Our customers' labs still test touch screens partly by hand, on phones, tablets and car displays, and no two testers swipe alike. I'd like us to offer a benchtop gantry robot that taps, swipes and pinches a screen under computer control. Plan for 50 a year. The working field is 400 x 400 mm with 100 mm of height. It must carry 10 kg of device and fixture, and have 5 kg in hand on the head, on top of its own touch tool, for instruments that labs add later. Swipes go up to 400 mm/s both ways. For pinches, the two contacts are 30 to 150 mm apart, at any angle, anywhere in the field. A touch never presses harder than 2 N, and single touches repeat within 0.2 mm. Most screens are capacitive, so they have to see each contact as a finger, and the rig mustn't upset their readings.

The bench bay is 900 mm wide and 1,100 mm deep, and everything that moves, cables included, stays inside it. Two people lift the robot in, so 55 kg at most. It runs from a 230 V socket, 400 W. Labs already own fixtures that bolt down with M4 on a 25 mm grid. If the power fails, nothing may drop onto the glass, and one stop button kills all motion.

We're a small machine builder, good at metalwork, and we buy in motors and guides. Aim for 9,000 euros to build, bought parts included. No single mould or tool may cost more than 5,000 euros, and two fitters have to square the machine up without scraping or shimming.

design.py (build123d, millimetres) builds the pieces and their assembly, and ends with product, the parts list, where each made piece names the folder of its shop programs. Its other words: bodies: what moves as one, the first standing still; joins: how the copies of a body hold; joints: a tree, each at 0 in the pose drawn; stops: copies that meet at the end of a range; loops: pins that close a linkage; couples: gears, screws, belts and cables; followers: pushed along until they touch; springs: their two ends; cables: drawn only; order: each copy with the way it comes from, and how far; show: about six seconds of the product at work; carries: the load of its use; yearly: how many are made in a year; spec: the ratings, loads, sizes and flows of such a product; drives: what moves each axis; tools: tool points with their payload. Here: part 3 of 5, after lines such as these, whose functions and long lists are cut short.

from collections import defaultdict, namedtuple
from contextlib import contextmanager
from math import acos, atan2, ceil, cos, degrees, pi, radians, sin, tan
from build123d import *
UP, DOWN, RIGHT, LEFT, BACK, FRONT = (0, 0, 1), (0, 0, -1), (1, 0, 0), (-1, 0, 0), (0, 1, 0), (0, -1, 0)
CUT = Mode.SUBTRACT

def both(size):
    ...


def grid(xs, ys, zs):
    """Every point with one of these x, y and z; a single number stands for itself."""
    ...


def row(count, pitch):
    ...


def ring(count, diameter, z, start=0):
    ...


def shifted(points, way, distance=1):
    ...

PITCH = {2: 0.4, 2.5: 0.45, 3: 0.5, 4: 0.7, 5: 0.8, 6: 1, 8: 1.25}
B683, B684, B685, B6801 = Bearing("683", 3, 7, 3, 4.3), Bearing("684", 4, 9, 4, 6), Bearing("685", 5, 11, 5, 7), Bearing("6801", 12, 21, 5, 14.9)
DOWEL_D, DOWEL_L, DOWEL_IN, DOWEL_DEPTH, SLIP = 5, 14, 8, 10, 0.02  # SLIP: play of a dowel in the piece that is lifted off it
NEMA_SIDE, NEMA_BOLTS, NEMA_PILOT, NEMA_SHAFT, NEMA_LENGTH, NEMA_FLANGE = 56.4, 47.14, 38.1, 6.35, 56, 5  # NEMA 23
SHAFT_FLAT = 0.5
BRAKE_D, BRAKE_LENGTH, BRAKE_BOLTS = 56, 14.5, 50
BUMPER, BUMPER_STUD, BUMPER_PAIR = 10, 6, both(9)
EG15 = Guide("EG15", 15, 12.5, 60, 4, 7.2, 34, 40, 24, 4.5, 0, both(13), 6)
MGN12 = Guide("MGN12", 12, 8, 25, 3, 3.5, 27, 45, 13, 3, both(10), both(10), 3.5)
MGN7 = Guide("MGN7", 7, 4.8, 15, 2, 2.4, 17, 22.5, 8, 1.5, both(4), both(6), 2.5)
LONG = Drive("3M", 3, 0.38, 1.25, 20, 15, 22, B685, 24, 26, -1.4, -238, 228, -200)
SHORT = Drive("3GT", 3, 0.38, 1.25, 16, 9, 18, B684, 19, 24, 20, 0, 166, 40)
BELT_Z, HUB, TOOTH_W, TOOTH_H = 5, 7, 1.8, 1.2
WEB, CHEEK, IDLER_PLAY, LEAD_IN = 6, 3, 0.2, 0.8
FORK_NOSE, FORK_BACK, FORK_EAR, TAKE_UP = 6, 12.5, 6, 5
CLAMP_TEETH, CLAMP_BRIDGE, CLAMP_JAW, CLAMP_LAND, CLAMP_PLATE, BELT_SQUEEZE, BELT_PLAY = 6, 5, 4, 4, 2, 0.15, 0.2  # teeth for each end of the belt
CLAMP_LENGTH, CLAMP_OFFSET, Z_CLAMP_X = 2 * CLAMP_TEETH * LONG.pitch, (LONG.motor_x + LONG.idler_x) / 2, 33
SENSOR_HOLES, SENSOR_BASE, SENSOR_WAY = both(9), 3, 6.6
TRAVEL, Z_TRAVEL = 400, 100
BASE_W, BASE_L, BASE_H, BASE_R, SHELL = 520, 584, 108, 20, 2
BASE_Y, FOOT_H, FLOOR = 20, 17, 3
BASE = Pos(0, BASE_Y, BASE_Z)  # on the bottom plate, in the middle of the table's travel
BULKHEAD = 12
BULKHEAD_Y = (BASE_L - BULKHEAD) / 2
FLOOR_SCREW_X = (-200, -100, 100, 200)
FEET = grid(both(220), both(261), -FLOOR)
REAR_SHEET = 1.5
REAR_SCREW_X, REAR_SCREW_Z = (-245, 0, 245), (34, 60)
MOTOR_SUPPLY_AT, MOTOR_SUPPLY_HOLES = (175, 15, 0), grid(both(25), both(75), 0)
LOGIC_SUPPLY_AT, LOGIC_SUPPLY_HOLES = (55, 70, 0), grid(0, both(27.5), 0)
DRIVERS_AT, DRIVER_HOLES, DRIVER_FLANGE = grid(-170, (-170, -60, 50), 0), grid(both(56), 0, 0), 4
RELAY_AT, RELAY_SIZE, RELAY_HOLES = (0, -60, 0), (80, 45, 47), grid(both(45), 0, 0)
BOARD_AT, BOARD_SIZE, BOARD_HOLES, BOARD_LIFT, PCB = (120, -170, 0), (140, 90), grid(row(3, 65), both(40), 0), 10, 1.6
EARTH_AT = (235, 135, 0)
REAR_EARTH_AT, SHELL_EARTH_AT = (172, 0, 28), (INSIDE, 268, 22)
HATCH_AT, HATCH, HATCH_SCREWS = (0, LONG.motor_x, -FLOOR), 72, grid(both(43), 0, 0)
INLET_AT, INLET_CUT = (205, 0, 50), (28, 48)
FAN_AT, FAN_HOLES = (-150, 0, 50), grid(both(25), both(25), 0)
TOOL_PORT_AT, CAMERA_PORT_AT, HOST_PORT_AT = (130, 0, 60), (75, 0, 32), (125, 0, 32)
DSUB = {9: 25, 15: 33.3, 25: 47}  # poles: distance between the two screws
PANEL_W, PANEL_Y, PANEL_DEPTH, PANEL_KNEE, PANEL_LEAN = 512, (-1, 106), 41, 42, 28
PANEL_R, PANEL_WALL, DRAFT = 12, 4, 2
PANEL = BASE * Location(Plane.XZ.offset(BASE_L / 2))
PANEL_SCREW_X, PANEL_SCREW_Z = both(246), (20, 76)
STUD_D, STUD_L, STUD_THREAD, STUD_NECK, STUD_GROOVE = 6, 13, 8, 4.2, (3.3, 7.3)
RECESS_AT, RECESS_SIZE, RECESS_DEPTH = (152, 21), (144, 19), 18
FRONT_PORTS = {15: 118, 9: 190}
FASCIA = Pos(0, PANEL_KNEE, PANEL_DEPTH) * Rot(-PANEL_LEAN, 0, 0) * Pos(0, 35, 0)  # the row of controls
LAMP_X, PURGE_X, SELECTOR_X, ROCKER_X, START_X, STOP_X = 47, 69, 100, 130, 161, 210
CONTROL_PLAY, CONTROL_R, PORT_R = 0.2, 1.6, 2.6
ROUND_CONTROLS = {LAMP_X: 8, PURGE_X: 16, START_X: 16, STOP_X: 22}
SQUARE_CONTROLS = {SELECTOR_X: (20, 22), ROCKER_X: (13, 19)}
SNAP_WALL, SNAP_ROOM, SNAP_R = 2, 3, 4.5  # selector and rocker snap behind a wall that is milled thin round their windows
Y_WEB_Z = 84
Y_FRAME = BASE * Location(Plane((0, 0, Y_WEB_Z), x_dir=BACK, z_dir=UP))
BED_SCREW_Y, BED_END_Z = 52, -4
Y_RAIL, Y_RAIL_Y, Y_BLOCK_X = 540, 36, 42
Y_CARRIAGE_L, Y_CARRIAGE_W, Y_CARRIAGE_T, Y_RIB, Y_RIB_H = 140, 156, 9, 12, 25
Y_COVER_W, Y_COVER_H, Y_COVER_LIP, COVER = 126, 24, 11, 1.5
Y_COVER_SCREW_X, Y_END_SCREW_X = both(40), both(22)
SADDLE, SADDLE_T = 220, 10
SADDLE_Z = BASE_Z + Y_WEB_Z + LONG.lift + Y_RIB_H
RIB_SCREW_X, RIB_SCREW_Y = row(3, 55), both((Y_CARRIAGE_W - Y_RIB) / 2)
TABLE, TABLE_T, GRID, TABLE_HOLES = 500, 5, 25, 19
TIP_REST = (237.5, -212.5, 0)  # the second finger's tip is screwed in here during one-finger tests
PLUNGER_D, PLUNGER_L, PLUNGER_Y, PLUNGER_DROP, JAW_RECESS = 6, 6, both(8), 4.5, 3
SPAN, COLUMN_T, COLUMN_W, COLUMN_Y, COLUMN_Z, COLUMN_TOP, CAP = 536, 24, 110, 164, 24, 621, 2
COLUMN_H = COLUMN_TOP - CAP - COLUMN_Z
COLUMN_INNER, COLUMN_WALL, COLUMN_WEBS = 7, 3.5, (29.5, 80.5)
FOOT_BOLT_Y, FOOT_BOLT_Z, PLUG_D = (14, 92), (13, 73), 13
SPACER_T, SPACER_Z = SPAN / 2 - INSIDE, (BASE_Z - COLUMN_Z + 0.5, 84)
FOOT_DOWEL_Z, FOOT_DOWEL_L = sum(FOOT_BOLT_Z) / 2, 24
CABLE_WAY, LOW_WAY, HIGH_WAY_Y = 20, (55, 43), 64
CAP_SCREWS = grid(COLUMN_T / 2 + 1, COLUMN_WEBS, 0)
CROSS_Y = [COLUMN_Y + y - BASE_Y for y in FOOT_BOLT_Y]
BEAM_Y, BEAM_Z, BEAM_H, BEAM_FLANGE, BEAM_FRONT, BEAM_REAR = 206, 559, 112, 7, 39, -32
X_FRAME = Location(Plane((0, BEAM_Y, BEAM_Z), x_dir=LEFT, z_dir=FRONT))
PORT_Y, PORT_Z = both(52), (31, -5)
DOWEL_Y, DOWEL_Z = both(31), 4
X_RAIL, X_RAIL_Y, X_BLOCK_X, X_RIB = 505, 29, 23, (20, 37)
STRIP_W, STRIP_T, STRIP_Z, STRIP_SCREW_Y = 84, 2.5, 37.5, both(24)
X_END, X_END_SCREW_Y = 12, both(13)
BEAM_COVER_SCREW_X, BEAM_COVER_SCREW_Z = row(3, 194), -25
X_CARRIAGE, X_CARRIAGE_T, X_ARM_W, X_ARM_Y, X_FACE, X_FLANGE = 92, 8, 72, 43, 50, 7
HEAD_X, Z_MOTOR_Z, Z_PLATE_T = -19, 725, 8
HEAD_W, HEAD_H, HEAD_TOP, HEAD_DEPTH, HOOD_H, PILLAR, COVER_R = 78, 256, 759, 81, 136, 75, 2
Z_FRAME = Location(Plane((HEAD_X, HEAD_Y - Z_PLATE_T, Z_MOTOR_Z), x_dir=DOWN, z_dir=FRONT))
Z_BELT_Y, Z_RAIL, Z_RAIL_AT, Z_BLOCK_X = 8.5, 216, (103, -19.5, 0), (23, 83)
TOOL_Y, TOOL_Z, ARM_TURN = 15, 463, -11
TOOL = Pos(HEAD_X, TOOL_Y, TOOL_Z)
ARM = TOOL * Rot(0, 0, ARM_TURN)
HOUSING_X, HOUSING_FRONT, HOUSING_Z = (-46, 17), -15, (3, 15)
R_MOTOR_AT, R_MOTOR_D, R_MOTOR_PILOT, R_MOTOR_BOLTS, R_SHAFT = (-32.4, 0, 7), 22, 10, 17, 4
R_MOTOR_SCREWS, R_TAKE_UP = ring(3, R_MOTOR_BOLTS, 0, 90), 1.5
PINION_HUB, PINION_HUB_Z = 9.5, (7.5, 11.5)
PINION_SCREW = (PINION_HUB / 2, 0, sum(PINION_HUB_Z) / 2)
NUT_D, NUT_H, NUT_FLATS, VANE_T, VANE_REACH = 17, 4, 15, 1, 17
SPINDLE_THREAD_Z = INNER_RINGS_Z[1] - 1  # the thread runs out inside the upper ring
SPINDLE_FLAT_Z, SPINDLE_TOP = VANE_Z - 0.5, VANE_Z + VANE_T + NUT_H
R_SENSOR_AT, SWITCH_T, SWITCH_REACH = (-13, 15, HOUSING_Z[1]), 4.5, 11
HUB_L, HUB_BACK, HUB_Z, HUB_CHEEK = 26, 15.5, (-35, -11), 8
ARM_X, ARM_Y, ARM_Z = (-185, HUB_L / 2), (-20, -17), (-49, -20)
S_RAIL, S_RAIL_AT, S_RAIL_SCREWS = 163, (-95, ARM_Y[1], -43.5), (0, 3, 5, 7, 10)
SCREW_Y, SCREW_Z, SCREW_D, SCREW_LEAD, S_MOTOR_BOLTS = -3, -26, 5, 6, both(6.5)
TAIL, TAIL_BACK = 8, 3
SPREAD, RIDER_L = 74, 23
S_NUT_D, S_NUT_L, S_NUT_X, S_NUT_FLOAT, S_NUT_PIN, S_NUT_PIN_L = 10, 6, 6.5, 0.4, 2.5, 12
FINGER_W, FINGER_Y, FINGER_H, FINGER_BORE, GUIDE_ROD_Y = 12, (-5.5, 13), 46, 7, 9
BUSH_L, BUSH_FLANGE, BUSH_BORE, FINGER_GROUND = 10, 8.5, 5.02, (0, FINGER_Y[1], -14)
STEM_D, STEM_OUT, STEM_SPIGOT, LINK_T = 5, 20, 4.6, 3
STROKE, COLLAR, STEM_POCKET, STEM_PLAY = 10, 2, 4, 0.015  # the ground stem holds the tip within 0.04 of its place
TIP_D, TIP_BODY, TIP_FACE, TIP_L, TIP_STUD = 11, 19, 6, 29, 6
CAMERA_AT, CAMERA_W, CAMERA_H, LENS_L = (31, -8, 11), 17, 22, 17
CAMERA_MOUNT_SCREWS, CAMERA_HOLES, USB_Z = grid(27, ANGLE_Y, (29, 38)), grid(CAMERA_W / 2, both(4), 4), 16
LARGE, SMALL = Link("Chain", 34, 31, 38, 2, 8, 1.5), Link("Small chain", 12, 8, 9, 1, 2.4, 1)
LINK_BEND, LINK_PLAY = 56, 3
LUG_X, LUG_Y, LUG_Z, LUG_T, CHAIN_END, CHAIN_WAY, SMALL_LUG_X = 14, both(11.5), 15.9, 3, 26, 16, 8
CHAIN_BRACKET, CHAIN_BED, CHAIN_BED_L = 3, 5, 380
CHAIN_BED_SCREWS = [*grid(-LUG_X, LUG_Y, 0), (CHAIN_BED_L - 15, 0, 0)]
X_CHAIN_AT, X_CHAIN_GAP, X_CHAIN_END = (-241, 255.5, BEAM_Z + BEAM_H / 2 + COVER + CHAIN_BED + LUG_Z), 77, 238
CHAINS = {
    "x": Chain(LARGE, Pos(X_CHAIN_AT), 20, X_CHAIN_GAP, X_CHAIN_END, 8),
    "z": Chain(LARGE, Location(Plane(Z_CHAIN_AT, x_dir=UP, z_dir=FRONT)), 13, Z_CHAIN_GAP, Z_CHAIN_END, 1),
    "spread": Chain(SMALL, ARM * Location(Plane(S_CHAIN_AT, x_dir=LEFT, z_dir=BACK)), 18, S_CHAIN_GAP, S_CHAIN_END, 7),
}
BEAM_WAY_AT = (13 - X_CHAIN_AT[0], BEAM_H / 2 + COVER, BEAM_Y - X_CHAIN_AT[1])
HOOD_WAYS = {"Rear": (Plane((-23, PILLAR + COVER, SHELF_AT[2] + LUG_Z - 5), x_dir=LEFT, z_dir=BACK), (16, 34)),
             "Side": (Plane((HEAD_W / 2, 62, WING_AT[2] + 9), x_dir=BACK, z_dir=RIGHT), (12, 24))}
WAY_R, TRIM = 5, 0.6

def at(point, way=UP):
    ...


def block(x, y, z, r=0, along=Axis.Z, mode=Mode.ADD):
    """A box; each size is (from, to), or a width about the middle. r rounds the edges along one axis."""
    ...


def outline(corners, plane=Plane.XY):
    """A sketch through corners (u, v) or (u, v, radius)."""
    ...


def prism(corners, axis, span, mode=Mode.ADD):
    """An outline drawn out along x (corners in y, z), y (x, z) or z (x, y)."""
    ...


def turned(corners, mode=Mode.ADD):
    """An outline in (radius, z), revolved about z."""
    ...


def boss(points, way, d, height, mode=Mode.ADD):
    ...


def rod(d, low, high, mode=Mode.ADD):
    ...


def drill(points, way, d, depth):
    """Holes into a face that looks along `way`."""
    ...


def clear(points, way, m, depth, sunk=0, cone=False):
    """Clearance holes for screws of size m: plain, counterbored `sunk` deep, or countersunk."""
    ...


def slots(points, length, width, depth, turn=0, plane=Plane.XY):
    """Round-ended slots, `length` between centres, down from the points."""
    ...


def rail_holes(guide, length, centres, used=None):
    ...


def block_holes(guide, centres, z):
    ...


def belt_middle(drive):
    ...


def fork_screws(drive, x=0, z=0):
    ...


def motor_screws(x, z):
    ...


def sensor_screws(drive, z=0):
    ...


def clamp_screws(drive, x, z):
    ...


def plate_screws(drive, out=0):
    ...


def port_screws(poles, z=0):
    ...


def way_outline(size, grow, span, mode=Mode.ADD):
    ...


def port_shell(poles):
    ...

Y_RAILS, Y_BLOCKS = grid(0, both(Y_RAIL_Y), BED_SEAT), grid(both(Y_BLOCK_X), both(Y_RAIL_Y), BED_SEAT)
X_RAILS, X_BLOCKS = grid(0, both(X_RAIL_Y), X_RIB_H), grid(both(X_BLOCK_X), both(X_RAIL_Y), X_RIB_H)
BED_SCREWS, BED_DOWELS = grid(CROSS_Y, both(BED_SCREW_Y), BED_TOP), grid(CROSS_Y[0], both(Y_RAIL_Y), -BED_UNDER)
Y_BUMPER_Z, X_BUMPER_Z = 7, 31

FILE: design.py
def make_spread_nut():
    with BuildPart() as nut:
        rod(S_NUT_D, *both(S_NUT_L / 2))
        rod(SCREW_D + 0.06, *both(S_NUT_L / 2), CUT)
        block((S_NUT_D / 2 - 1.5, S_NUT_D), S_NUT_PIN + SLIP, S_NUT_L, mode=CUT)
    return nut.part


def make_slot_sensor():
    with BuildPart() as sensor:
        block(24, 11, (0, SENSOR_BASE), 2)
        block(6, 11, (0, 14))
        block(6, 4, (5, 14), mode=CUT)
        drill(grid(SENSOR_HOLES, 0, 0), DOWN, 3.2, SENSOR_BASE)
    return sensor.part


def make_proximity_switch():
    """It senses through its top, at x = SWITCH_REACH."""
    with BuildPart() as switch:
        block((-4, SWITCH_REACH + 3), 6, (0, SWITCH_T), 0.5)
        rod(2.2, 0, SWITCH_T, CUT)
    return switch.part


def link_cheeks(link, web, eye, pin):
    """Both side plates: an outer leaf with the eye at x = eye, and an inner leaf with the pin at x = pin."""
    r, outer = link.height / 2, link.width / 2 - link.wall
    with BuildPart(mode=Mode.PRIVATE) as cheeks:
        for start, thick, own, other in ((outer, link.wall, eye, pin), (outer - link.wall, link.wall, pin, eye)):
            with BuildSketch(Plane.XZ.offset(start)):
                add(outline(web))
                if own is not None:
                    with Locations((own, 0)):
                        Circle(r)
                if other is not None:
                    with Locations((other, 0)):
                        Circle(r + 0.3, mode=CUT)
            extrude(amount=thick)
        if eye is not None:
            boss([(eye, -outer, 0)], FRONT, link.pin + 0.2, link.pin_l + 0.1, CUT)
        if pin is not None:
            boss([(pin, -outer, 0)], FRONT, link.pin, link.pin_l)
        mirror(about=Plane.XZ)
    add(cheeks.part)


def make_chain_link(link):
    p, r = link.pitch, link.height / 2
    relief = r * tan(radians(LINK_BEND / 2 + 1)) + 0.2
    with BuildPart() as piece:
        link_cheeks(link, [(0.2, -r), (p - 0.2, -r), (p - 0.2, 0), (p - relief, r), (relief, r), (0.2, 0)], 0, p)
        for side in both(1):
            block((p / 3, 2 * p / 3), link.width - 2 * link.wall, (side * r, side * (r - link.wall)))
    return piece.part


def make_chain_end(link, moving):
    """The fixed end lies behind its pins, with lugs outside the loop; the moving end lies beyond its eyes, with lugs inside."""
    way, r, side = 1 if moving else -1, link.height / 2, link.width / 2
    length = way * (CHAIN_END if link is LARGE else 5.5)
    with BuildPart() as end:
        link_cheeks(link, [(0.2 * way, -r), (length, -r), (length, r), (0.2 * way, r)], *((0, None) if moving else (None, 0)))
        if link is LARGE:
            for y in both(1):
                block((way * 9, length), (y * CHAIN_WAY / 2, y * (side - 2 * link.wall - 0.2)), (way * (LUG_Z - LUG_T), way * LUG_Z))
                block((way * 17, length), (y * CHAIN_WAY / 2, y * side), (way * (LUG_Z - LUG_T), way * LUG_Z))
            block((length - way * 4, length), link.width, (-way * r, -way * (r - link.wall)))
            clear(grid(way * LUG_X, LUG_Y, way * LUG_Z), (0, 0, way), 3, LUG_T)
        else:
            block((way * 4.5, length), link.width, (r - link.wall, r))
            block((way * 4.5, way * 11), (-side - 0.3, -side + 1.2), link.height)
            clear([(way * SMALL_LUG_X, 0, 0)], BACK, 2, link.width)
    return end.part


def make_supply(size, holes, m):
    """An enclosed power supply, with its terminals on the step at +y."""
    width, length, height = size
    with BuildPart() as supply:
        block(width, length, (0, height))
        block(width - 4, (length / 2 - 14, length / 2), (16, height), mode=CUT)
        slots(grid(row(7, 9), -8, height), length / 2, 4, 1, 90)
        drill(holes, DOWN, m, 5)
    return supply.part


def make_stepper_driver():
    with BuildPart() as driver:
        block(120, 75.5, (0, DRIVER_FLANGE), 2)
        block(102, 75.5, (0, 34))
        block(84, (37, 47), (12, 24))  # plug-in terminals
        clear(DRIVER_HOLES, DOWN, 4, DRIVER_FLANGE)
    return driver.part


def make_stop_relay():
    with BuildPart() as relay:
        block(RELAY_SIZE[0] + 20, RELAY_SIZE[1], (0, DRIVER_FLANGE), 4)
        block(*RELAY_SIZE[:2], (0, RELAY_SIZE[2]), 1)
        clear(RELAY_HOLES, DOWN, 4, DRIVER_FLANGE)
    return relay.part


def snap_body(size, depth, wall):
    """The body of a part that snaps into a panel, with a barb on its upper and lower side."""
    block(*size, (-depth, 0), CONTROL_R)
    for side in both(1):
        y = side * size[1] / 2
        prism([(y, -wall), (y + side * 0.6, -wall), (y, -wall - 5)], "x", both(3))


def make_mains_inlet():
    with BuildPart() as inlet:
        block(INLET_CUT[0] + 4, INLET_CUT[1] + 4, (0, 2.5), 2)
        snap_body(INLET_CUT, 32, REAR_SHEET)
        block(24, (-21, -4), (-14, 2.5), 3, mode=CUT)
        boss([(-7, -14, -14), (7, -14, -14), (0, -10, -14)], UP, 3, 12)
        block(19, (8, 20), (2.5, 6), 1)
    return inlet.part


def make_fan():
    with BuildPart() as fan:
        block(60, 60, (0, 15), 4)
        rod(57, 0, 15, CUT)
        rod(25, 1, 14)
        with PolarLocations(0, 7):
            prism([(-6, 2), (-5, 2), (6, 13), (5, 13)], "x", (10, 29))
        drill(FAN_HOLES, DOWN, 4, 15)
    return fan.part


def d_shape(poles, grow=0):
    x, y = DSUB[poles] / 2 - 4.2 + grow, 4 + grow
    return [(-x, y, 2), (1.4 - x, -y, 2), (x - 1.4, -y, 2), (x, y, 2)]


def make_socket(poles, usb=False):
    """A D-sub socket, or a USB coupler in such a shell."""
    with BuildPart() as socket:
        block(DSUB[poles] + 6, 12.5, (0, 1), 1)
        block(*port_shell(poles), (-9, 0), PORT_R)
        prism(d_shape(poles), "z", (1, 7))
        drill(port_screws(poles), DOWN, 3.1, 1)
        if usb:
            block(12.4, 5, (-2, 7), mode=CUT)
        else:
            drill(grid(row(poles // 2 + 1, 2.77), 1.4, 7) + grid(row(poles // 2, 2.77), -1.4, 7), UP, 1.1, 4)
    return socket.part


def make_tool_plug():
    """A 25-pole D-sub hood; z = 0 lies on the socket's jack posts."""
    half = [(27.5, 0), (27.5, 24, 3), (9, 41, 3)]
    with BuildPart() as hood:
        prism(half + [(-x, *rest) for x, *rest in reversed(half)], "y", both(8))
        chamfer(hood.faces().filter_by(Axis.Y).edges(), 1)
        prism(d_shape(25, 0.7), "z", (-4.5, 0))
        prism(d_shape(25, 0.05), "z", (-4.5, 1), CUT)
        drill(port_screws(25), DOWN, 3.2, 45)
        boss(port_screws(25, 24), UP, 5.4, 20, CUT)
        rod(6.4, 33, 41, CUT)
    return hood.part


def make_thumb_screw():
    with BuildPart() as screw:
        turned([(0, -27), (1.5, -27), (1.5, 0), (2.3, 0), (2.3, 15), (3.4, 15), (3.4, 29, 1.5), (0, 29)])
    return screw.part


def make_camera():
    with BuildPart() as camera:
        block(CAMERA_W, CAMERA_W, (0, CAMERA_H), 1)
        turned([(0, 0), (6, 0), (6, 5 - LENS_L), (7, 5 - LENS_L), (7, -LENS_L), (5, -LENS_L), (4, 1.5 - LENS_L), (0, 1.5 - LENS_L)])
        drill(CAMERA_HOLES, RIGHT, 2, 5)
        drill([(-2, -CAMERA_W / 2, CAMERA_H / 2)], FRONT, 6, 3)  # tripod socket
        block((2.5, CAMERA_W / 2), 7, (USB_Z - 1.5, USB_Z + 1.5), mode=CUT)
    return camera.part


def make_usb_plug(width, height, length):
    with BuildPart() as plug:
        block((-length, 0), width, height)
        block((0, 18), width + 4, 8, 2, Axis.X)
        boss([(18, 0, 0)], RIGHT, 6.5, 8)
    return plug.part


def make_power_lamp():
    with BuildPart() as lamp:
        turned([(0, -16), (4, -16), (4, 0), (5.2, 0), (5.2, 0.6), (4, 2), (2.5, 2), (2.5, 5.5, 2.2), (0, 5.5)])
    return lamp.part


def make_push_switch(square):
    with BuildPart() as switch:
        rod(16, -24, 0)
        if square:
            block(19, 25, (0, 7), 1)
        else:
            rod(19, 0, 7)
    return switch.part


def make_start_key():
    with BuildPart() as key:
        block(15, 21, (0, 4))
        fillet(key.edges().group_by(Axis.Z)[-1] + key.edges().filter_by(Axis.Z), 1.2)
    return key.part


def make_program_selector():
    with BuildPart() as selector:
        block(23, 25, (0, 3), 1)
        snap_body(SQUARE_CONTROLS[SELECTOR_X], 26, SNAP_WALL)
        with GridLocations(8, 0, 2, 1):
            block(5, 7, (2, 3), mode=CUT)
        with GridLocations(8, 16, 2, 2):
            block(5, 3.5, (3, 4.5))
    return selector.part


def make_mode_switch():
    with BuildPart() as switch:
        block(15, 21, (0, 2), 1)
        snap_body(SQUARE_CONTROLS[ROCKER_X], 17, SNAP_WALL)
    return switch.part


def make_mode_rocker():
    with BuildPart() as rocker:
        prism([(-7, 0), (7, 0), (7, 1), (0, 1.6), (-6.5, 4)], "x", both(5))
    return rocker.part


def make_stop_switch():
    """With its yellow disc."""
    with BuildPart() as switch:
        turned([(0, -36), (11, -36), (11, 0), (22, 0), (22, 1), (12, 1), (12, 7), (5.05, 7), (5.05, -8), (0, -8)])
    return switch.part


def make_stop_mushroom():
    with BuildPart() as mushroom:
        turned([(0, -4), (5, -4), (5, 11), (15, 11, 1), (15, 19, 4), (7, 21.5, 20), (0, 21.5)])
    return mushroom.part


def make_plunger():
    with BuildPart() as plunger:
        turned([(0, -PLUNGER_L), (PLUNGER_D / 2 - 0.5, -PLUNGER_L), (PLUNGER_D / 2, 0.5 - PLUNGER_L), (PLUNGER_D / 2, 0), (3.3, 0), (3.3, 1), (2.2, 1), (1.4, 2.5, 1.5), (0, 2.5)])
    return plunger.part


def make_hex_key():
    with BuildPart() as key:
        with BuildLine(Plane.XZ):
            FilletPolyline((0, 0), (0, 99), (18, 99), radius=4)
        with BuildSketch():
            RegularPolygon(2.5 / 2, 6, major_radius=False)
        sweep()
    return key.part


def make_grommet(wall):
    r = CABLE_WAY / 2
    with BuildPart() as grommet:
        turned([(r - 1, -wall - 2.5), (r - 0.3, -wall - 2.5), (r + 0.5, -wall), (r, -wall), (r, 0), (r + 2, 0), (r + 2, 1.5, 0.7), (r - 1, 1.5, 1)])
    return grommet.part


def make_edge_trim(size):
    with BuildPart() as trim:
        way_outline(size, TRIM, (-COVER, 0))
        for lip in ((0, 0.8), (-COVER - 0.8, -COVER)):
            way_outline(size, TRIM + 1, lip)
        way_outline(size, 0, both(3), CUT)
    return trim.part


def make_hole_plug():
    r = PLUG_D / 2
    with BuildPart() as plug:
        turned([(0, -1), (r - 1, -1), (r - 1, -COLUMN_WALL - 2), (r - 0.3, -COLUMN_WALL - 2), (r + 0.4, -COLUMN_WALL), (r, -COLUMN_WALL), (r, 0), (r + 0.7, 0), (r, 0.7), (0, 0.7)])
    return plug.part


# ================================================================ parts list
ALU, SHEET_ALU, PROFILE, STEEL, STAINLESS = "aluminium 6061-T6", "aluminium 5052-H32", "aluminium 6063-T6", "steel DC01", "stainless steel 303"
SILVER, WHITE, BLACK, PLASTIC, RUBBER = "anodised aluminium", "#eceef2 paint", "black paint", "black plastic", "black rubber"
PALE = "#dedacf plastic"
PIECES = {}


def made(material, finish, *names):
    for name in names:
        PIECES[name] = {"folder": name.lower().replace(" ", "_"), "material": material, "finish": finish}


def bought(name, sold_as, material, finish, grams, threads=(), **more):
    PIECES[name] = {"bought": sold_as, "material": material, "finish": finish, "grams": grams, **({"threads": threads} if threads else {}), **more}


def threads(m, points, way, depth, male=False, pitch=None):
    return [{"male": male, "d": m, "pitch": pitch or PITCH[m], "from": p, "to": q} for p, q in zip(points, shifted(points, way, -depth))]


def thread(m, low, high, male, pitch=None):
    return threads(m, [(0, 0, high)], UP, high - low, male, pitch)


made(ALU, "aluminium", "Bulkhead", "Cross member", "Y bed")
made(ALU, SILVER, "Idler fork", "Z idler fork", "Belt clamp", "Z belt clamp", "Y carriage", "Saddle", "Table", "Post", "X end block", "X carriage",
     "Z plate", "Z stop", "Z jack block", "Z slide", "Z foot", "Tool bracket", "Rotary housing", "Arm hub", "Arm", "Arm tail", "Rider", "Finger body")
made(ALU, WHITE, "Y end block", "Column spacer")
made(PROFILE, SILVER, "Right column", "Left column", "Beam", "Beam strip")
made(SHEET_ALU, SILVER, "Column cap", "Beam cover")
made(SHEET_ALU, WHITE, "Z cover", "Motor hood")
made(SHEET_ALU, BLACK, "Head box lid")
made(STEEL, WHITE, "Base shell", "Rear panel", "Y cover", "X chain shelf", "Z chain wing")
made(STEEL, BLACK, "Bottom plate", "Motor hatch")
made(STEEL, "blackened steel", "Clamp finger", "Home vane")
made(STEEL, "zinc steel", "Z chain stay")
made("aluminium A356", WHITE, "Front panel")
made("phenolic laminate", "#b7c3ab plastic", "Fixture plate")
made("acetal (POM)", PLASTIC, "Stop block", "Clamp block", "Clamp riser", "Support disc", "Round stop", "Chain bed")
made("PA12", PLASTIC, "Head box", "Arm box", "Camera mount")
made(STAINLESS, "stainless steel", "Spindle", "Ring nut", "Panel stud")
made("stainless steel 420", "stainless steel", "Finger stem")
made("phosphor bronze", "bronze", "Finger bush")
made("brass C360", "brass", "Touch tip")
made("stainless steel 304", "stainless steel", "Finger spring", "Finger link")
made("FR4", "green plastic", "Control board", "Servo board")
made(ALU, SILVER, "X idler fork")
made(ALU, WHITE, "Left column spacer")
made(STEEL, "blackened steel", "Clamp plate", "Z clamp plate", "Z home flag", "Rider flag")
made(STAINLESS, "stainless steel", "Bearing spacer")
made("acetal (POM)", PLASTIC, "Corner block")
PIECES["Spindle"]["threads"] = thread(12, SPINDLE_THREAD_Z, SPINDLE_TOP, True, 1)
PIECES["Ring nut"]["threads"] = thread(12, 0, NUT_H, False, 1)
PIECES["Panel stud"]["threads"] = thread(4, -STUD_THREAD, -1.5, True)
PIECES["Front panel"]["threads"] = threads(4, grid(PANEL_SCREW_X, PANEL_SCREW_Z, 0), DOWN, 10)
PIECES["Touch tip"]["threads"] = thread(3, 1, TIP_STUD, True)
PIECES["Table"]["threads"] = threads(3, [TIP_REST], UP, TABLE_T)
PIECES["Finger stem"]["threads"] = thread(3, 0, TIP_STUD + 1, False)

STEPPER, BRAKED_STEPPER = "stepper motor NEMA 23, 1.8 deg, 1.26 N m, 2.8 A", "stepper motor NEMA 23 with rear shaft, 1.8 deg, 1.26 N m, 2.8 A"
BRAKE = "power-off brake 24 V 7 W, 1.32 N m"
ROTARY_MOTOR = "DC servo motor 22 mm 24 V 6 W, with 19:1 gearhead and encoder"
SPREAD_MOTOR = "DC servo motor 16 mm 24 V 2 W, with 4.4:1 gearhead, encoder, lead screw 5 x 6 and nut"
bought("Stepper", STEPPER, "steel", BLACK, 520)
bought("Stepper rotor", STEPPER, "steel", "steel", 190)
bought("Z stepper", BRAKED_STEPPER, "steel", BLACK, 520, threads(3, ring(3, BRAKE_BOLTS, -NEMA_LENGTH), DOWN, 6))
bought("Z stepper rotor", BRAKED_STEPPER, "steel", "steel", 195)
bought("Brake", BRAKE, "steel", "blackened steel", 160)
bought("Brake disc", BRAKE, "steel", "steel", 20)
bought("Rotary gearhead", ROTARY_MOTOR, "steel", PLASTIC, 42, threads(2, R_MOTOR_SCREWS, DOWN, 5))
bought("Rotary output", ROTARY_MOTOR, "steel", "steel", 5)
bought("Rotary motor", ROTARY_MOTOR, "steel", "zinc steel", 54)
bought("Rotary encoder", ROTARY_MOTOR, "PA6", PLASTIC, 6)
bought("Spread motor", SPREAD_MOTOR, "steel", "zinc steel", 24, threads(2, grid(S_MOTOR_BOLTS, 0, 0), DOWN, 4))
bought("Spread screw", SPREAD_MOTOR, "stainless steel", "stainless steel", 28)
bought("Spread nut", SPREAD_MOTOR, "bronze", "bronze", 3)
bought("Spread encoder", SPREAD_MOTOR, "PA6", PLASTIC, 5)
for axis, guide, length, rail_grams, block_grams in (("Y", EG15, Y_RAIL, 675, 90), ("X", MGN12, X_RAIL, 320, 54), ("Z", EG15, Z_RAIL, 262, 90), ("Arm", MGN7, S_RAIL, 36, 10)):
    sold_as = f"linear ball guide {guide.name}, rail {length} long"
    bought(f"{axis} rail", sold_as, "hardened steel", "steel", rail_grams)
    bought(f"{axis} guide block", sold_as, "hardened steel", "steel", block_grams, threads(guide.screw, grid(guide.holes_x, guide.holes_y, guide.lift), UP, guide.depth))
for drive, grams in ((LONG, 16), (SHORT, 8)):
    bought(f"Pulley {drive.name}", f"timing pulley {drive.name}, {drive.teeth} teeth, bore 6.35", "aluminium", "aluminium", grams, threads(3, [(8, 0, 0)], RIGHT, 5))
    sold_as = f"toothed idler {drive.name}, {drive.teeth} teeth, bore {drive.bearing.bore}, with two {drive.bearing.name} ball bearings and captive spacers"
    bought(f"Idler {drive.name}", sold_as, "aluminium", "aluminium", 0.6 * grams)
    bought(f"Idler hub {drive.name}", sold_as, "steel", "steel", 0.35 * grams)
for part, grams in (("inner", 2.4), ("outer", 4.7)):
    PIECES[f"Bearing {B683.name} {part}"] = {"bought": f"BEARING {B683.name}"}
    bought(f"Bearing {B6801.name} {part}", "flanged ball bearing F6801-ZZ, 12 x 21 x 5", "hardened steel", "steel", grams)
bought("Belt 3M", "timing belt HTD 3M, 15 wide, steel cord, by the metre", "rubber", RUBBER, 36)
bought("Belt 3GT", "timing belt 3GT, 9 wide, glass cord, by the metre", "rubber", RUBBER, 8)
bought("Rotary belt", "timing belt 132-2M, 6 wide", "rubber", RUBBER, 1)
bought("Rotary pinion", "timing pulley 2M, 16 teeth, bore 4, with hub, without flanges", "aluminium", "aluminium", 2, threads(2, [PINION_SCREW], RIGHT, (PINION_HUB - R_SHAFT) / 2))
bought("Rotary wheel", "timing pulley 2M, 48 teeth, bored 14 and drilled to order", "aluminium", "aluminium", 11)
bought("Bumper", "polyurethane bumper 10 x 10, 90 Shore A, on an M4 stud", "rubber", RUBBER, 2, thread(4, -BUMPER_STUD, 0, True))
bought("Foot", "rubber foot 40 x 17 on an M8 stud", "rubber", RUBBER, 42, thread(8, -12, 0, True))
bought("Motor supply", "enclosed power supply 230 V to 36 V 350 W, with inrush limiter", "aluminium", "aluminium", 760, threads(4, MOTOR_SUPPLY_HOLES, DOWN, 5))
bought("Logic supply", "enclosed power supply 230 V to 24 V 50 W", "aluminium", "aluminium", 230, threads(3, LOGIC_SUPPLY_HOLES, DOWN, 5))
bought("Stepper driver", "microstepping driver 20 to 50 V 4.2 A, with ready output", "aluminium", BLACK, 230)
bought("Stop relay", "two-channel safety relay 24 V 2 W with monitored reset, 3 force-guided double contacts, 250 V AC or 24 V DC 6 A", "PBT", "#e0b400 plastic", 190)
bought("Mains inlet", "IEC C14 inlet 250 V with filter, switch and 4 A slow fuse", "PA6", PLASTIC, 70)
bought("Fan", "fan 60 x 15, 24 V 1.5 W", "PBT", PLASTIC, 30, threads(4, FAN_HOLES, DOWN, 15))
for poles in DSUB:
    bought(f"Socket {poles}", f"D-sub socket, {poles} poles", "steel", "zinc steel", 4 + poles // 3)
bought("USB socket", "USB panel coupler in a 9-pole D-sub shell", "steel", "zinc steel", 9)
bought("Tool plug", "D-sub plug, 25 poles, with hood", "ABS", PLASTIC, 28)
bought("Thumb screw", "D-sub thumb screw M3", "steel", PLASTIC, 4, thread(3, -27, -20, True))
bought("Jack post", "D-sub jack post M3", "brass", "nickel", 1, thread(3, -8, 0, True) + thread(3, 1, 6, False))
bought("Board spacer", "hex spacer M3 x 10, male-female", "brass", "nickel", 2, thread(3, -3, 0, True) + thread(3, BOARD_LIFT - 8, BOARD_LIFT, False))
bought("Hood pillar", "hex spacer M4 x 75, male-female", "aluminium", "aluminium", 9, thread(4, -6, 0, True) + thread(4, PILLAR - 8, PILLAR, False))
bought("Home sensor", "slotted photo sensor 24 V 15 mA", "PBT", PLASTIC, 3)
bought("Home switch", "flat inductive proximity sensor 24 V 15 mA", "PBT", "light grey plastic", 1)
bought("Camera", "USB camera 5 V 1 W with M12 lens", "aluminium", BLACK, 18, threads(2, CAMERA_HOLES, RIGHT, 5))
bought("Camera plug", "USB mini-B plug", "PVC", PALE, 3)
bought("USB plug", "USB A plug", "PVC", PALE, 5)
bought("Power lamp", "LED panel lamp 24 V 20 mA, red, M8 x 0.75", "brass", "#c0505a plastic", 5, thread(8, -12, 0, True, 0.75))
bought("Purge switch", "push button 16 mm, round, orange, 24 V 1 A", "PA6", PLASTIC, 8, thread(16, -14, 0, True, 1))
bought("Purge key", "push button 16 mm, round, orange, 24 V 1 A", "PC", "#e8590c plastic", 1)
bought("Start switch", "push button 16 mm, oblong, green, 2 NO, 24 V 1 A", "PA6", PLASTIC, 9, thread(16, -14, 0, True, 1))
bought("Start key", "push button 16 mm, oblong, green, 2 NO, 24 V 1 A", "PC", "#0cb878 plastic", 1)
bought("Program selector", "push-wheel switch, two BCD digits, 24 V 0.1 A", "PA6", PLASTIC, 12)
bought("Mode switch", "rocker switch 21 x 15, red, 24 V 3 A", "PA6", PLASTIC, 4)
bought("Mode rocker", "rocker switch 21 x 15, red, 24 V 3 A", "PA6", "#a81c28 plastic", 1)
bought("Stop switch", "emergency stop button 22 mm, 2 NC, 24 V 3 A", "PA6", "#e0b400 plastic", 24, thread(22, -16, 0, True, 1))
bought("Stop mushroom", "emergency stop button 22 mm, 2 NC, 24 V 3 A", "PA6", "#a81c28 plastic", 7)
PANEL_NUTS = {8: (11, 0.75, 1.3), 16: (19, 1, 2.8), 22: (26, 1, 5)}  # thread: across flats, pitch, grams
for m, (flats, pitch, grams) in PANEL_NUTS.items():
    bought(f"Panel nut M{m}", f"panel nut M{m} x {pitch}", "brass", "nickel", grams, thread(m, 0, 3, False, pitch))
bought("Hole plug", "snap-in blanking plug 13", "LDPE", PLASTIC, 0.5)
for name, wall in (("Cover", COVER), ("Column", COLUMN_INNER)):
    bought(f"{name} grommet", f"snap-in cable grommet 20, for a wall of {wall}", "LDPE", PLASTIC, 0.6)
for name in HOOD_WAYS:
    bought(f"{name} edge trim", "rubber edge trim for 1.5 sheet, by the metre", "rubber", RUBBER, 0.3)
bought("Spring plunger", "short ball plunger M6 x 6, with collar", "stainless steel", "stainless steel", 1.2, thread(PLUNGER_D, -PLUNGER_L, 0, True))
bought("Hex key", "hex key 2.5, long", "steel", "blackened steel", 7, prop=True)
PIECES.update({name: {"bought": sold_as} for name, sold_as in {
    "Nut M3": "ISO4032 M3", "Nut M8": "ISO4032 M8", "Earth nut": "ISO4032 M4", "Earth stud": "ISO7380 M4x16", "Clinch nut": "CLINCH M3", "Idler axle 5": "ISO2338 5x24",
    "Idler axle 4": "ISO2338 4x18", "Beam dowel": "ISO2338 5x14", "Bed dowel": "ISO2338 5x14", "Foot dowel": "ISO2338 5x24", "Nut pin": "ISO2338 2.5x12",
    "Tool dowel": "ISO2338 3x8", "Guide rod": "ISO2338 2.5x30"}.items()})
for link, grams in ((LARGE, 11), (SMALL, 0.4)):
    for part in ("link", "fixed end", "moving end"):
        bought(f"{link.name} {part}", f"energy chain {link.height} x {link.width}, pitch {link.pitch}", "PA6", PLASTIC, grams)


# ================================================================ where each copy lies, in the order of assembly
PLACES, BODIES, JOINS, JOINTS, COUPLES, STOPS, LOOPS, SPRINGS, DRIVES = defaultdict(list), defaultdict(list, frame=[]), [], [], [], [], [], [], []
STEPS, CHAIN_LINKS, MOTORS = [[]], defaultdict(list), {}


def point(frame, p=(0, 0, 0)):
    return [round(v, 4) for v in (frame * Pos(p)).position]


def direction(frame, way):
    return [round(v, 6) for v in (frame * Pos(way)).position - frame.position]


def copy(piece, place, on="frame"):
    PLACES[piece].append(place)
    BODIES[on].append(f"{piece}-{len(PLACES[piece])}")
    return BODIES[on][-1]


def step(names, frame, way=UP, travel=120):
    """`way` is where the copies come from, or a list of moves from their place outward."""
    how = {"path": [direction(frame, move) for move in way]} if isinstance(way, list) else {"from": direction(frame, way), "travel": travel}
    STEPS[-1].append({"put": list(names), **how})
    return names


def put(piece, place, way=UP, on="frame", travel=120, join=None):
    """One copy, which comes from `way` in its own coordinates."""
    name = step([copy(piece, place, on)], place, way, travel)[0]
    if join:
        JOINS.append([name, *join])
    return name


def put_all(piece, frame, points, way=UP, on="frame", travel=40, join=None):
    names = step([copy(piece, frame * at(p, way), on) for p in points], frame, way, travel)
    JOINS.extend([name, *join] for name in names if join)
    return names


def lay(piece, place, on, how):
    STEPS[-1].append({"put": [copy(piece, place, on)], "in_place": how})
    return BODIES[on][-1]


def screws(kind, m, length, frame, points, way=UP, on="frame", black=False):
    """Screws into metal on the drives and the moving links take a medium thread locker."""
    size = f"{m}x{length}" if kind == "Tapping" else f"M{m}x{length}"
    standard = {"Cap": "ISO4762", "Button": "ISO7380", "Countersunk": "ISO10642", "Set": "ISO4026", "Tapping": "TAPPING"}[kind]
    piece = f"{kind} screw {size}" + " black" * black
    PIECES[piece] = {"bought": f"{standard} {size}", "finish": "blackened steel" if black else "stainless steel"}
    return put_all(piece, frame, points, way, on, length + 2)


@contextmanager
def group(name, frame, way=UP, travel=150):
    """What is put inside this block is built on the bench first."""
    STEPS.append([])
    yield
    steps = STEPS.pop()
    STEPS[-1].append({"group": name, "steps": steps})
    step(["@" + name], frame, way, travel)


def joint(name, kind, on, moves, frame, way=UP, **more):
    JOINTS.append({"name": name, "type": kind, "on": on, "moves": moves, "at": point(frame), "axis": direction(frame, way), **more})


def fit_bearing(bearing, place, way, inner_on, outer_on, seat, drawn_in=0):
    rings = [copy(f"Bearing {bearing.name} inner", place * Pos(0, 0, drawn_in), inner_on), copy(f"Bearing {bearing.name} outer", place, outer_on)]
    inner, outer = step(rings, place, way, 30)
    JOINS.append([outer, seat, "press"])
    return inner


def fit_guides(axis, guide, length, frame, rails, runners, screw, on, moves, used=None):
    """The rails are screwed down, and their blocks run on from the end. Of two rails, the master is pushed against its shoulder and the other follows the carriage."""
    put_all(f"{axis} rail", frame, rails, UP, on, 60)
    screws("Cap", guide.screw, screw, frame, shifted(rail_holes(guide, length, rails, used), UP, guide.seat), UP, on)
    step([copy(f"{axis} guide block", frame * Pos(p), moves) for p in runners], frame, LEFT, length)

def fit_drive(axis, drive, frame, face, on, moves, clamp_x, sense=1, socket=0):
    """Stepper, pulley, idler in its fork, belt, clamp and home sensor of one axis. sense: 1 if the axis counts toward its motor; socket: the way that the motor's looks."""
    rotor, idler, own = f"{axis} rotor", f"{axis} idler", lambda piece: piece if drive is LONG else "Z " + piece.lower()
    motor, fork, jaw = (frame * Pos(x, 0, 0) for x in (drive.motor_x, drive.idler_x, clamp_x))
    MOTORS[axis] = motor * Pos(0, 0, -face) * Rot(0, 0, socket)
    with group(f"{axis} motor", frame, DOWN, 70):
        unit = step([copy(own("Stepper"), MOTORS[axis], on), copy(own("Stepper rotor"), motor * Pos(0, 0, -face), rotor)], frame)
        if drive is SHORT:
            tail = MOTORS[axis] * Pos(0, 0, -NEMA_LENGTH)
            disc = step([copy("Brake", tail, on), copy("Brake disc", tail, rotor)], frame, DOWN)[1]
            JOINS.append([disc, unit[1], "press"])  # the hub slips on the flat and has a set screw of its own
            screws("Cap", 3, 16, tail, ring(3, BRAKE_BOLTS, 4 - BRAKE_LENGTH), DOWN, on)
        pulley = put(f"Pulley {drive.name}", motor, UP, rotor)
        screws("Set", 3, 5, motor, [(NEMA_SHAFT / 2 - SHAFT_FLAT + 5, 0, 0)], RIGHT, rotor)
    screws("Cap", 4, 12, motor, motor_screws(0, -face - NEMA_FLANGE), DOWN, on)
    put("Home sensor", frame * Pos(drive.home_x, drive.flag_y, 0), UP, on)
    screws("Cap", 3, 8, frame, sensor_screws(drive, SENSOR_BASE), UP, on)
    with group(f"{axis} belt", frame, UP, 60):  # the belt is led through the fork and closed on the bench; its loop is then slipped over the pulley
        yoke = put("X idler fork" if axis == "x" else own("Idler fork"), fork, UP, on)
        wheel = step([copy(f"Idler {drive.name}", fork, idler), copy(f"Idler hub {drive.name}", fork, on)], frame, LEFT, 30)[0]
        put(f"Idler axle {drive.bearing.bore}", fork, DOWN, on, 30, (yoke, "press"))  # until the ram meets the fork
        belt = lay(f"Belt {drive.name}", motor * Pos(0, 0, BELT_Z), on, "wound")
        clamp = put(own("Belt clamp"), jaw, FRONT, moves, 4)
        put(own("Clamp plate"), jaw, BACK, moves, 20)
        screws("Cap", 2, 6, jaw, plate_screws(drive, CLAMP_PLATE), BACK, moves)
    if axis == "x":
        screws("Cap", 3, 12, frame, fork_screws(drive, drive.idler_x, -face), DOWN, on)
    else:
        screws("Cap", 3, 12, frame, fork_screws(drive, drive.idler_x, FORK_EAR), UP, on)
    joint(rotor, "hinge", on, rotor, motor)
    joint(idler, "hinge", on, idler, fork * Pos(0, 0, belt_middle(drive)))
    COUPLES.append({"follows": rotor, "drive": axis, "ratio": sense * 360 / (drive.teeth * drive.pitch), "between": [pulley, clamp], "belt": belt})
    COUPLES.append({"follows": idler, "drive": rotor, "between": [wheel, pulley], "belt": belt})
    # The stepper gives 1.26 N m at rest, 0.6 at the 500 rpm of X and Y (radius 9.55), and 0.68 at the 313 rpm of Z (radius 7.64). The brake holds 173 N.
    ratings = {"rated": 60, "peak": 125, "speed": 500} if drive is LONG else {"rated": 88, "peak": 160, "speed": 250, "brake": True}
    DRIVES.append({"joint": axis, "by": unit, **ratings})


def fit_earth_stud(place, wall):
    """On a patch that is masked from the paint."""
    put_all("Earth stud", place, [(0, 0, -wall)], DOWN)
    for z in (0, 3.2):
        put("Earth nut", place * Pos(0, 0, z))


def fit_socket(piece, poles, place, length):
    put(piece, place)
    screws("Button", 3, length, place, port_screws(poles, 1))


def fit_port_nuts(poles, place, wall, on="frame"):
    step([copy("Nut M3", place * Pos(p) * Rot(180, 0, 90), on) for p in port_screws(poles, -wall)], place, DOWN, 7)


def fit_finger(name, place, on, holder, tip):
    """A stem in two bushes, which its spring holds out."""
    end = place * Pos(0, 0, -FINGER_H - STEM_OUT)
    seats = (0, 0, BUSH_L + COLLAR - FINGER_H), (0, 0, -BUSH_L)
    with group(name, place, DOWN, 30):
        body = put("Finger body", place, UP, on)
        bush = put("Finger bush", place * Pos(0, 0, -FINGER_H), DOWN, on, join=(body, "press"))
        stem = put("Finger stem", end, UP, name)
        spring = put("Finger spring", place * Pos(seats[0]), UP, on)
        put("Finger bush", place * Rot(180, 0, 0), DOWN, on, join=(body, "press"))
        link = put("Finger link", end, DOWN, name, join=(stem, "press"))
        put("Guide rod", end * Pos(0, GUIDE_ROD_Y, 0), DOWN, name, join=(link, "press"))
        screws("Cap", 2, 4, place, [FINGER_GROUND], BACK, on)
        if tip:
            put("Touch tip", end, DOWN, name)
    joint(name, "slide", on, name, place * Pos(0, 0, -FINGER_H / 2), range=[0, STROKE])
    STOPS.extend([{"joint": name, "at": 0, "between": [stem, bush]}, {"joint": name, "at": STROKE, "between": [stem, holder]}])
    SPRINGS.append({"copy": spring, "from": [on, point(place, seats[1])], "to": [name, point(place, seats[0])]})


def chain_pivots(chain, travel=0):
    """The pivots as x + iz, on two straight runs and a half circle, when the axis has moved by `travel`."""
    r, pitch, end = chain.gap / 2, chain.link.pitch, chain.end + travel

    def on_path(s):
        turn = min(max((s - centre) / r, 0), pi)
        return complex(min(s, centre, 2 * centre + pi * r - s) + r * sin(turn), r - r * cos(turn))

    centre = (chain.count * pitch - pi * r + end) / 2
    for _ in range(6):
        pivots, s = [0j], 0
        for _ in range(chain.count):
            for _ in range(8):
                s += pitch - abs(on_path(s) - pivots[-1])
            pivots.append(on_path(s))
        centre += (end - pivots[-1].real) / 2
    return pivots


def chain_headings(chain, travel=0):
    pivots = chain_pivots(chain, travel)
    return [abs(degrees(atan2((b - a).imag, (b - a).real))) for a, b in zip(pivots, pivots[1:])] + [180]


def chain_bends(chain, travel=0):
    headings = chain_headings(chain, travel)
    return [b - a for a, b in zip([0] + headings, headings)]


def fit_chain(axis, on, moves):
    chain = CHAINS[axis]
    link, bends = chain.link, chain_bends(chain)
    places = [chain.frame * Pos(p.real, 0, p.imag) * Rot(0, -h, 0) for p, h in zip(chain_pivots(chain), chain_headings(chain))]
    ends = []
    for end, place, body, way in (("fixed", places[0], on, -1), ("moving", places[-1], moves, 1)):
        out = (0, 0, -way) if link is LARGE else BACK
        ends.append(put(f"{link.name} {end} end", place, LEFT if axis == "z" and way > 0 else out, body, 60))
        if link is SMALL:
            screws(*(("Cap", 2, 5) if way > 0 else ("Tapping", 2.2, 6.5)), place, [(way * SMALL_LUG_X, 1.2 - link.width / 2, 0)], out, body, black=True)
        else:
            screws("Button", 3, 12 if body == "frame" else 6, place, grid(way * LUG_X, LUG_Y, way * (LUG_Z - LUG_T)), out, body)
    body, last = on, ends[0]
    for k, place in enumerate(places[:-1]):
        if k >= chain.still:
            name = f"{axis} link {k + 1}"
            joint(name, "hinge", body, name, place, FRONT, range=[round(-bends[k] - LINK_PLAY * (k > chain.still), 1), round(LINK_BEND - bends[k], 1)], limp=True)
            body = name
        before, last = last, lay(f"{link.name} link", place, body, "opened")
        if k < chain.still:
            JOINS.append([last, before, "linked"])
        CHAIN_LINKS[axis].append((body, place))
    LOOPS.append({"between": [body, moves], "at": point(places[-1]), "axis": direction(chain.frame, FRONT)})


Y_RANGE, X_RANGE = [BASE_Y + v for v in both(TRAVEL / 2)], [v - HEAD_X for v in both(TRAVEL / 2)]
S_RANGE = [(HUB_L + RIDER_L) / 2 - SPREAD, -ARM_X[0] - TAIL - RIDER_L / 2 - SPREAD]
Y_SLED, X_SLED, RIDER = Y_FRAME * Pos(-BASE_Y, 0, LONG.lift), X_FRAME * Pos(-HEAD_X, 0, 0), ARM * Pos(-SPREAD, 0, 0)
joint("y", "slide", "frame", "table", Y_SLED, RIGHT, range=Y_RANGE)
joint("x", "slide", "frame", "head", X_SLED * Pos(0, 0, LONG.lift), LEFT, range=X_RANGE)
joint("z", "slide", "head", "slide", Z_FRAME * Pos(Z_RAIL_AT), LEFT, range=[-Z_TRAVEL, 0])
# The arm's tail sweeps a radius of 186, and its chain 202 at full spread. It turns all round while the head is within 125 of the bridge's middle;
# further out the controller keeps the tail from pointing between 10 and 50 degrees off straight back, toward the near column.
joint("r", "hinge", "slide", "arm", TOOL * Pos(0, 0, sum(HOUSING_Z) / 2), range=[v - ARM_TURN for v in both(180)])
joint("spread", "slide", "arm", "rider", RIDER * Pos(0, *S_RAIL_AT[1:]), LEFT, range=S_RANGE)

# ---- bottom plate and electrics
put("Bottom plate", BASE)
put_all("Foot", BASE, FEET, DOWN)
put_all("Nut M8", BASE, shifted(FEET, UP, FLOOR))
fit_earth_stud(BASE * Pos(EARTH_AT), FLOOR)
put("Motor hatch", BASE * Pos(HATCH_AT), DOWN)
screws("Button", 3, 5, BASE * Pos(HATCH_AT), shifted(HATCH_SCREWS, DOWN, COVER), DOWN)
for supply, centre, holes, m in (("Motor supply", MOTOR_SUPPLY_AT, MOTOR_SUPPLY_HOLES, 4), ("Logic supply", LOGIC_SUPPLY_AT, LOGIC_SUPPLY_HOLES, 3)):
    put(supply, BASE * Pos(centre))
    screws("Button", m, 6, BASE * Pos(centre), shifted(holes, DOWN, FLOOR), DOWN)
for unit, centre, holes in [*(("Stepper driver", c, DRIVER_HOLES) for c in DRIVERS_AT), ("Stop relay", RELAY_AT, RELAY_HOLES)]:
    put(unit, BASE * Pos(centre))
    screws("Button", 4, 8, BASE * Pos(centre), shifted(holes, UP, DRIVER_FLANGE))
BOARD = BASE * Pos(BOARD_AT) * Pos(0, 0, BOARD_LIFT)
put_all("Board spacer", BASE * Pos(BOARD_AT), BOARD_HOLES)
put("Control board", BOARD)
screws("Button", 3, 6, BOARD, shifted(BOARD_HOLES, UP, PCB))

# ---- Y axis
COLUMN_FEET = {side: Pos(side * SPAN / 2, COLUMN_Y, COLUMN_Z) for side in both(1)}
for k, y in enumerate(CROSS_Y):
    with group(f"cross member {k + 1}", BASE):
        member = put("Cross member", BASE * Pos(0, y, 0))
        for side, foot in COLUMN_FEET.items():
            put_all("Foot dowel", foot, [(-side * (SPACER_T + DOWEL_IN), FOOT_BOLT_Y[k], FOOT_DOWEL_Z)], (side, 0, 0), join=(member, "press"))
        if k == 0:
            put_all("Bed dowel", Y_FRAME, shifted(BED_DOWELS, DOWN, DOWEL_IN), join=(member, "press"))
put("Column spacer", COLUMN_FEET[1], RIGHT)
put("Left column spacer", COLUMN_FEET[-1], LEFT)
screws("Button", 5, 12, BASE, grid(FLOOR_SCREW_X, CROSS_Y, -FLOOR), DOWN)
with group("y bed", BASE):
    put("Y bed", Y_FRAME)
    fit_guides("Y", EG15, Y_RAIL, Y_FRAME, Y_RAILS, shifted(Y_BLOCKS, LEFT, BASE_Y), 16, "frame", "table")
    fit_drive("y", LONG, Y_FRAME, WEB, "frame", "table", CLAMP_OFFSET - BASE_Y, sense=-1, socket=90)
screws("Cap", 5, 20, Y_FRAME, shifted(BED_SCREWS, DOWN, 5.5))
FRONT_END, REAR_END = BASE * Pos(0, -BULKHEAD_Y, 0), BASE * Pos(0, BULKHEAD_Y, 0) * Rot(0, 0, 180)
for end in (FRONT_END, REAR_END):
    put("Bulkhead", end, FRONT)
    screws("Cap", 5, 16, end, grid(both(Y_RAIL_Y), 5.5 - BULKHEAD / 2, Y_WEB_Z + BED_END_Z), FRONT)
screws("Button", 5, 12, BASE, grid(FLOOR_SCREW_X, both(BULKHEAD_Y), -FLOOR), DOWN)
screws("Cap", 4, 45, REAR_END, [(0, 5 - BULKHEAD / 2, Y_WEB_Z + belt_middle(LONG))], FRONT)

# ---- panels and shell
with group("front panel", PANEL):
    panel = put("Front panel", PANEL)
    put("Power lamp", PANEL * FASCIA * Pos(LAMP_X, 0, 0))
    put("Program selector", PANEL * FASCIA * Pos(SELECTOR_X, 0, 0), join=(panel, "snap"))
    for switch, key, x, z in (("Purge switch", "Purge key", PURGE_X, 7), ("Mode switch", "Mode rocker", ROCKER_X, 2), ("Start switch", "Start key", START_X, 7)):
        step([copy(switch, PANEL * FASCIA * Pos(x, 0, 0)), copy(key, PANEL * FASCIA * Pos(x, 0, z))], PANEL * FASCIA)
    JOINS.append(["Mode switch-1", panel, "snap"])
    STOP_BUTTON = PANEL * FASCIA * Pos(STOP_X, 0, 0)
    step([copy("Stop switch", STOP_BUTTON), copy("Stop mushroom", STOP_BUTTON, "stop button")], STOP_BUTTON)
    joint("stop button", "slide", "frame", "stop button", STOP_BUTTON, DOWN, range=[0, 4], holds_by=["Stop switch-1", "Stop mushroom-1"])
    for x, m in ROUND_CONTROLS.items():
        put_all(f"Panel nut M{m}", PANEL * FASCIA, [(x, 0, -PANEL_WALL)], DOWN)
    for poles, x in FRONT_PORTS.items():
        fit_socket(f"Socket {poles}", poles, PANEL * Pos(x, RECESS_AT[1], PANEL_DEPTH - RECESS_DEPTH), 6)
    put_all("Panel stud", PANEL, grid(PANEL_SCREW_X, PANEL_SCREW_Z, 0), DOWN)
screws("Set", 4, 16, FRONT_END, grid(PANEL_SCREW_X, 0, PANEL_SCREW_Z[0] - STUD_NECK / 2 - 0.3 - 16), DOWN)
REAR = BASE * Pos(0, BASE_L / 2, 0)
OUTWARD = Pos(0, REAR_SHEET, 0) * Location(Plane((0, 0, 0), x_dir=LEFT, z_dir=BACK))
TOOL_PORT, CAMERA_PORT, HOST_PORT = (REAR * Pos(p) * OUTWARD for p in (TOOL_PORT_AT, CAMERA_PORT_AT, HOST_PORT_AT))
with group("rear panel", REAR, BACK):
    panel = put("Rear panel", REAR)
    put("Mains inlet", REAR * Pos(INLET_AT) * OUTWARD, join=(panel, "snap"))
    put("Socket 25", TOOL_PORT)
    put_all("Jack post", TOOL_PORT, port_screws(25, 1))
    fit_port_nuts(25, TOOL_PORT, REAR_SHEET)
    for port in (CAMERA_PORT, HOST_PORT):
        fit_socket("USB socket", 9, port, 6)
        fit_port_nuts(9, port, REAR_SHEET)
    fit_earth_stud(REAR * at(REAR_EARTH_AT, FRONT), REAR_SHEET)
    put("Fan", REAR * Pos(FAN_AT) * Rot(90, 0, 0))
    screws("Button", 4, 12, REAR * Pos(FAN_AT) * OUTWARD, FAN_HOLES)
screws("Button", 4, 8, REAR, grid(REAR_SCREW_X, REAR_SHEET, REAR_SCREW_Z), BACK)
with group("shell", BASE):
    put("Base shell", BASE)
    fit_earth_stud(BASE * at(SHELL_EARTH_AT, LEFT), SHELL)
put("Y carriage", Y_SLED, on="table")
screws("Cap", 4, 10, Y_SLED, block_holes(EG15, Y_BLOCKS, Y_CARRIAGE_T - 4), on="table")
screws("Cap", 3, 10, Y_SLED, clamp_screws(LONG, CLAMP_OFFSET, Y_CARRIAGE_T - 4), on="table")
for end, limit in zip((FRONT_END, REAR_END), Y_RANGE):
    put("Y end block", end * Pos(0, 0, BASE_H))
    screws("Cap", 4, 25, end, grid(Y_END_SCREW_X, 0, BASE_H + Y_COVER_H - COVER - 7.5))
    STOPS.append({"joint": "y", "at": limit, "between": ["Y carriage-1", put_all("Bumper", end, grid(BUMPER_PAIR, BULKHEAD / 2, BASE_H + Y_BUMPER_Z), BACK)[0]]})
put("Y cover", BASE * Pos(0, 0, BASE_H + Y_COVER_H))
screws("Button", 3, 8, BASE, grid(Y_COVER_SCREW_X, both(BULKHEAD_Y), BASE_H + Y_COVER_H))
put("Saddle", Pos(0, 0, SADDLE_Z), on="table")
screws("Cap", 5, 16, Pos(0, 0, SADDLE_Z), grid(RIB_SCREW_Y, RIB_SCREW_X, SADDLE_T - 5.5), on="table")


# ---- bridge
def stand_column(hand, side):
    foot, out = COLUMN_FEET[side], (side, 0, 0)
    with group(f"{hand.lower()} column", foot, out):
        column = put(f"{hand} column", foot, out)
        if hand == "Left":
            put_all("Column grommet", foot, [(0, *LOW_WAY), (0, HIGH_WAY_Y, BEAM_Z - COLUMN_Z)], RIGHT, join=(column, "snap"))
    screws("Cap", 6, 30, foot, grid(side * COLUMN_INNER, FOOT_BOLT_Y, FOOT_BOLT_Z), out)
    return column


def fix_beam_end(column, side):
    """The beam's four screws; the column is then plugged and capped."""
    foot, out = COLUMN_FEET[side], (side, 0, 0)
    top = (foot if side > 0 else foot * Pos(0, COLUMN_W, 0) * Rot(0, 0, 180)) * Pos(0, 0, COLUMN_H + CAP)
    high = grid(0, [BEAM_Y - COLUMN_Y - z for z in PORT_Z], [BEAM_Z - COLUMN_Z + y for y in PORT_Y])
    screws("Cap", 5, 20, foot, shifted(high, out, COLUMN_INNER), out)
    put_all("Hole plug", foot, shifted(grid(0, FOOT_BOLT_Y, FOOT_BOLT_Z) + high, out, COLUMN_T), out, join=(column, "snap"))
    put("Column cap", top)
    screws("Countersunk", 3, 8, top, CAP_SCREWS)


stand_column("Right", 1)
X_ENDS = [X_FRAME * Rot(0, 0, turn) * Pos((SPAN - X_END) / 2, 0, 0) for turn in (0, 180)]
ON_CHAIN_BED = Pos(X_CHAIN_AT) * Pos(0, 0, -LUG_Z)
with group("beam", BASE, LEFT, 20):
    beam = put("Beam", X_FRAME)
    fit_guides("X", MGN12, X_RAIL, X_FRAME, X_RAILS, shifted(X_BLOCKS, LEFT, HEAD_X), 10, "frame", "head")
    for end in X_ENDS:
        put("X end block", end)
        screws("Countersunk", 4, 12, end, grid(0, X_END_SCREW_Y, -WEB), DOWN)
    fit_drive("x", LONG, X_FRAME, WEB, "frame", "head", CLAMP_OFFSET - HEAD_X)
    put("X carriage", X_SLED, on="head")
    screws("Cap", 3, 8, X_SLED, block_holes(MGN12, X_BLOCKS, LONG.lift + X_CARRIAGE_T - 3), on="head")
    screws("Cap", 3, 10, X_SLED, clamp_screws(LONG, CLAMP_OFFSET, LONG.lift + X_CARRIAGE_T - 3), on="head")
    for end, limit in zip(X_ENDS, X_RANGE):
        STOPS.append({"joint": "x", "at": limit, "between": ["X carriage-1", put_all("Bumper", end, grid(-X_END / 2, BUMPER_PAIR, X_BUMPER_Z), LEFT)[0]]})
        put_all("Beam dowel", end, grid(X_END / 2 - DOWEL_IN, DOWEL_Y, DOWEL_Z), RIGHT, join=(beam, "press"))
    screws("Cap", 4, 20, X_FRAME, [((SPAN - X_END) / 2, 0, belt_middle(LONG))], RIGHT)
    put("Beam strip", X_FRAME * Pos(0, 0, STRIP_Z))
    screws("Button", 3, 8, X_FRAME, grid(both((SPAN - X_END) / 2), STRIP_SCREW_Y, STRIP_Z + STRIP_T))
    with group("beam cover", X_FRAME, DOWN):
        cover = put("Beam cover", X_FRAME)
        put_all("Clinch nut", ON_CHAIN_BED, shifted(CHAIN_BED_SCREWS, DOWN, CHAIN_BED + COVER), DOWN, travel=10, join=(cover, "press"))
        put_all("Cover grommet", X_FRAME, [BEAM_WAY_AT], BACK, join=(cover, "snap"))
        put("Chain bed", ON_CHAIN_BED)
        screws("Countersunk", 3, 8, ON_CHAIN_BED, CHAIN_BED_SCREWS[2:])
    for side in both(1):
        screws("Button", 3, 6, X_FRAME, grid(BEAM_COVER_SCREW_X, side * (BEAM_H / 2 + COVER), BEAM_COVER_SCREW_Z), (0, side, 0))
fix_beam_end("Right column-1", 1)
fix_beam_end(stand_column("Left", -1), -1)
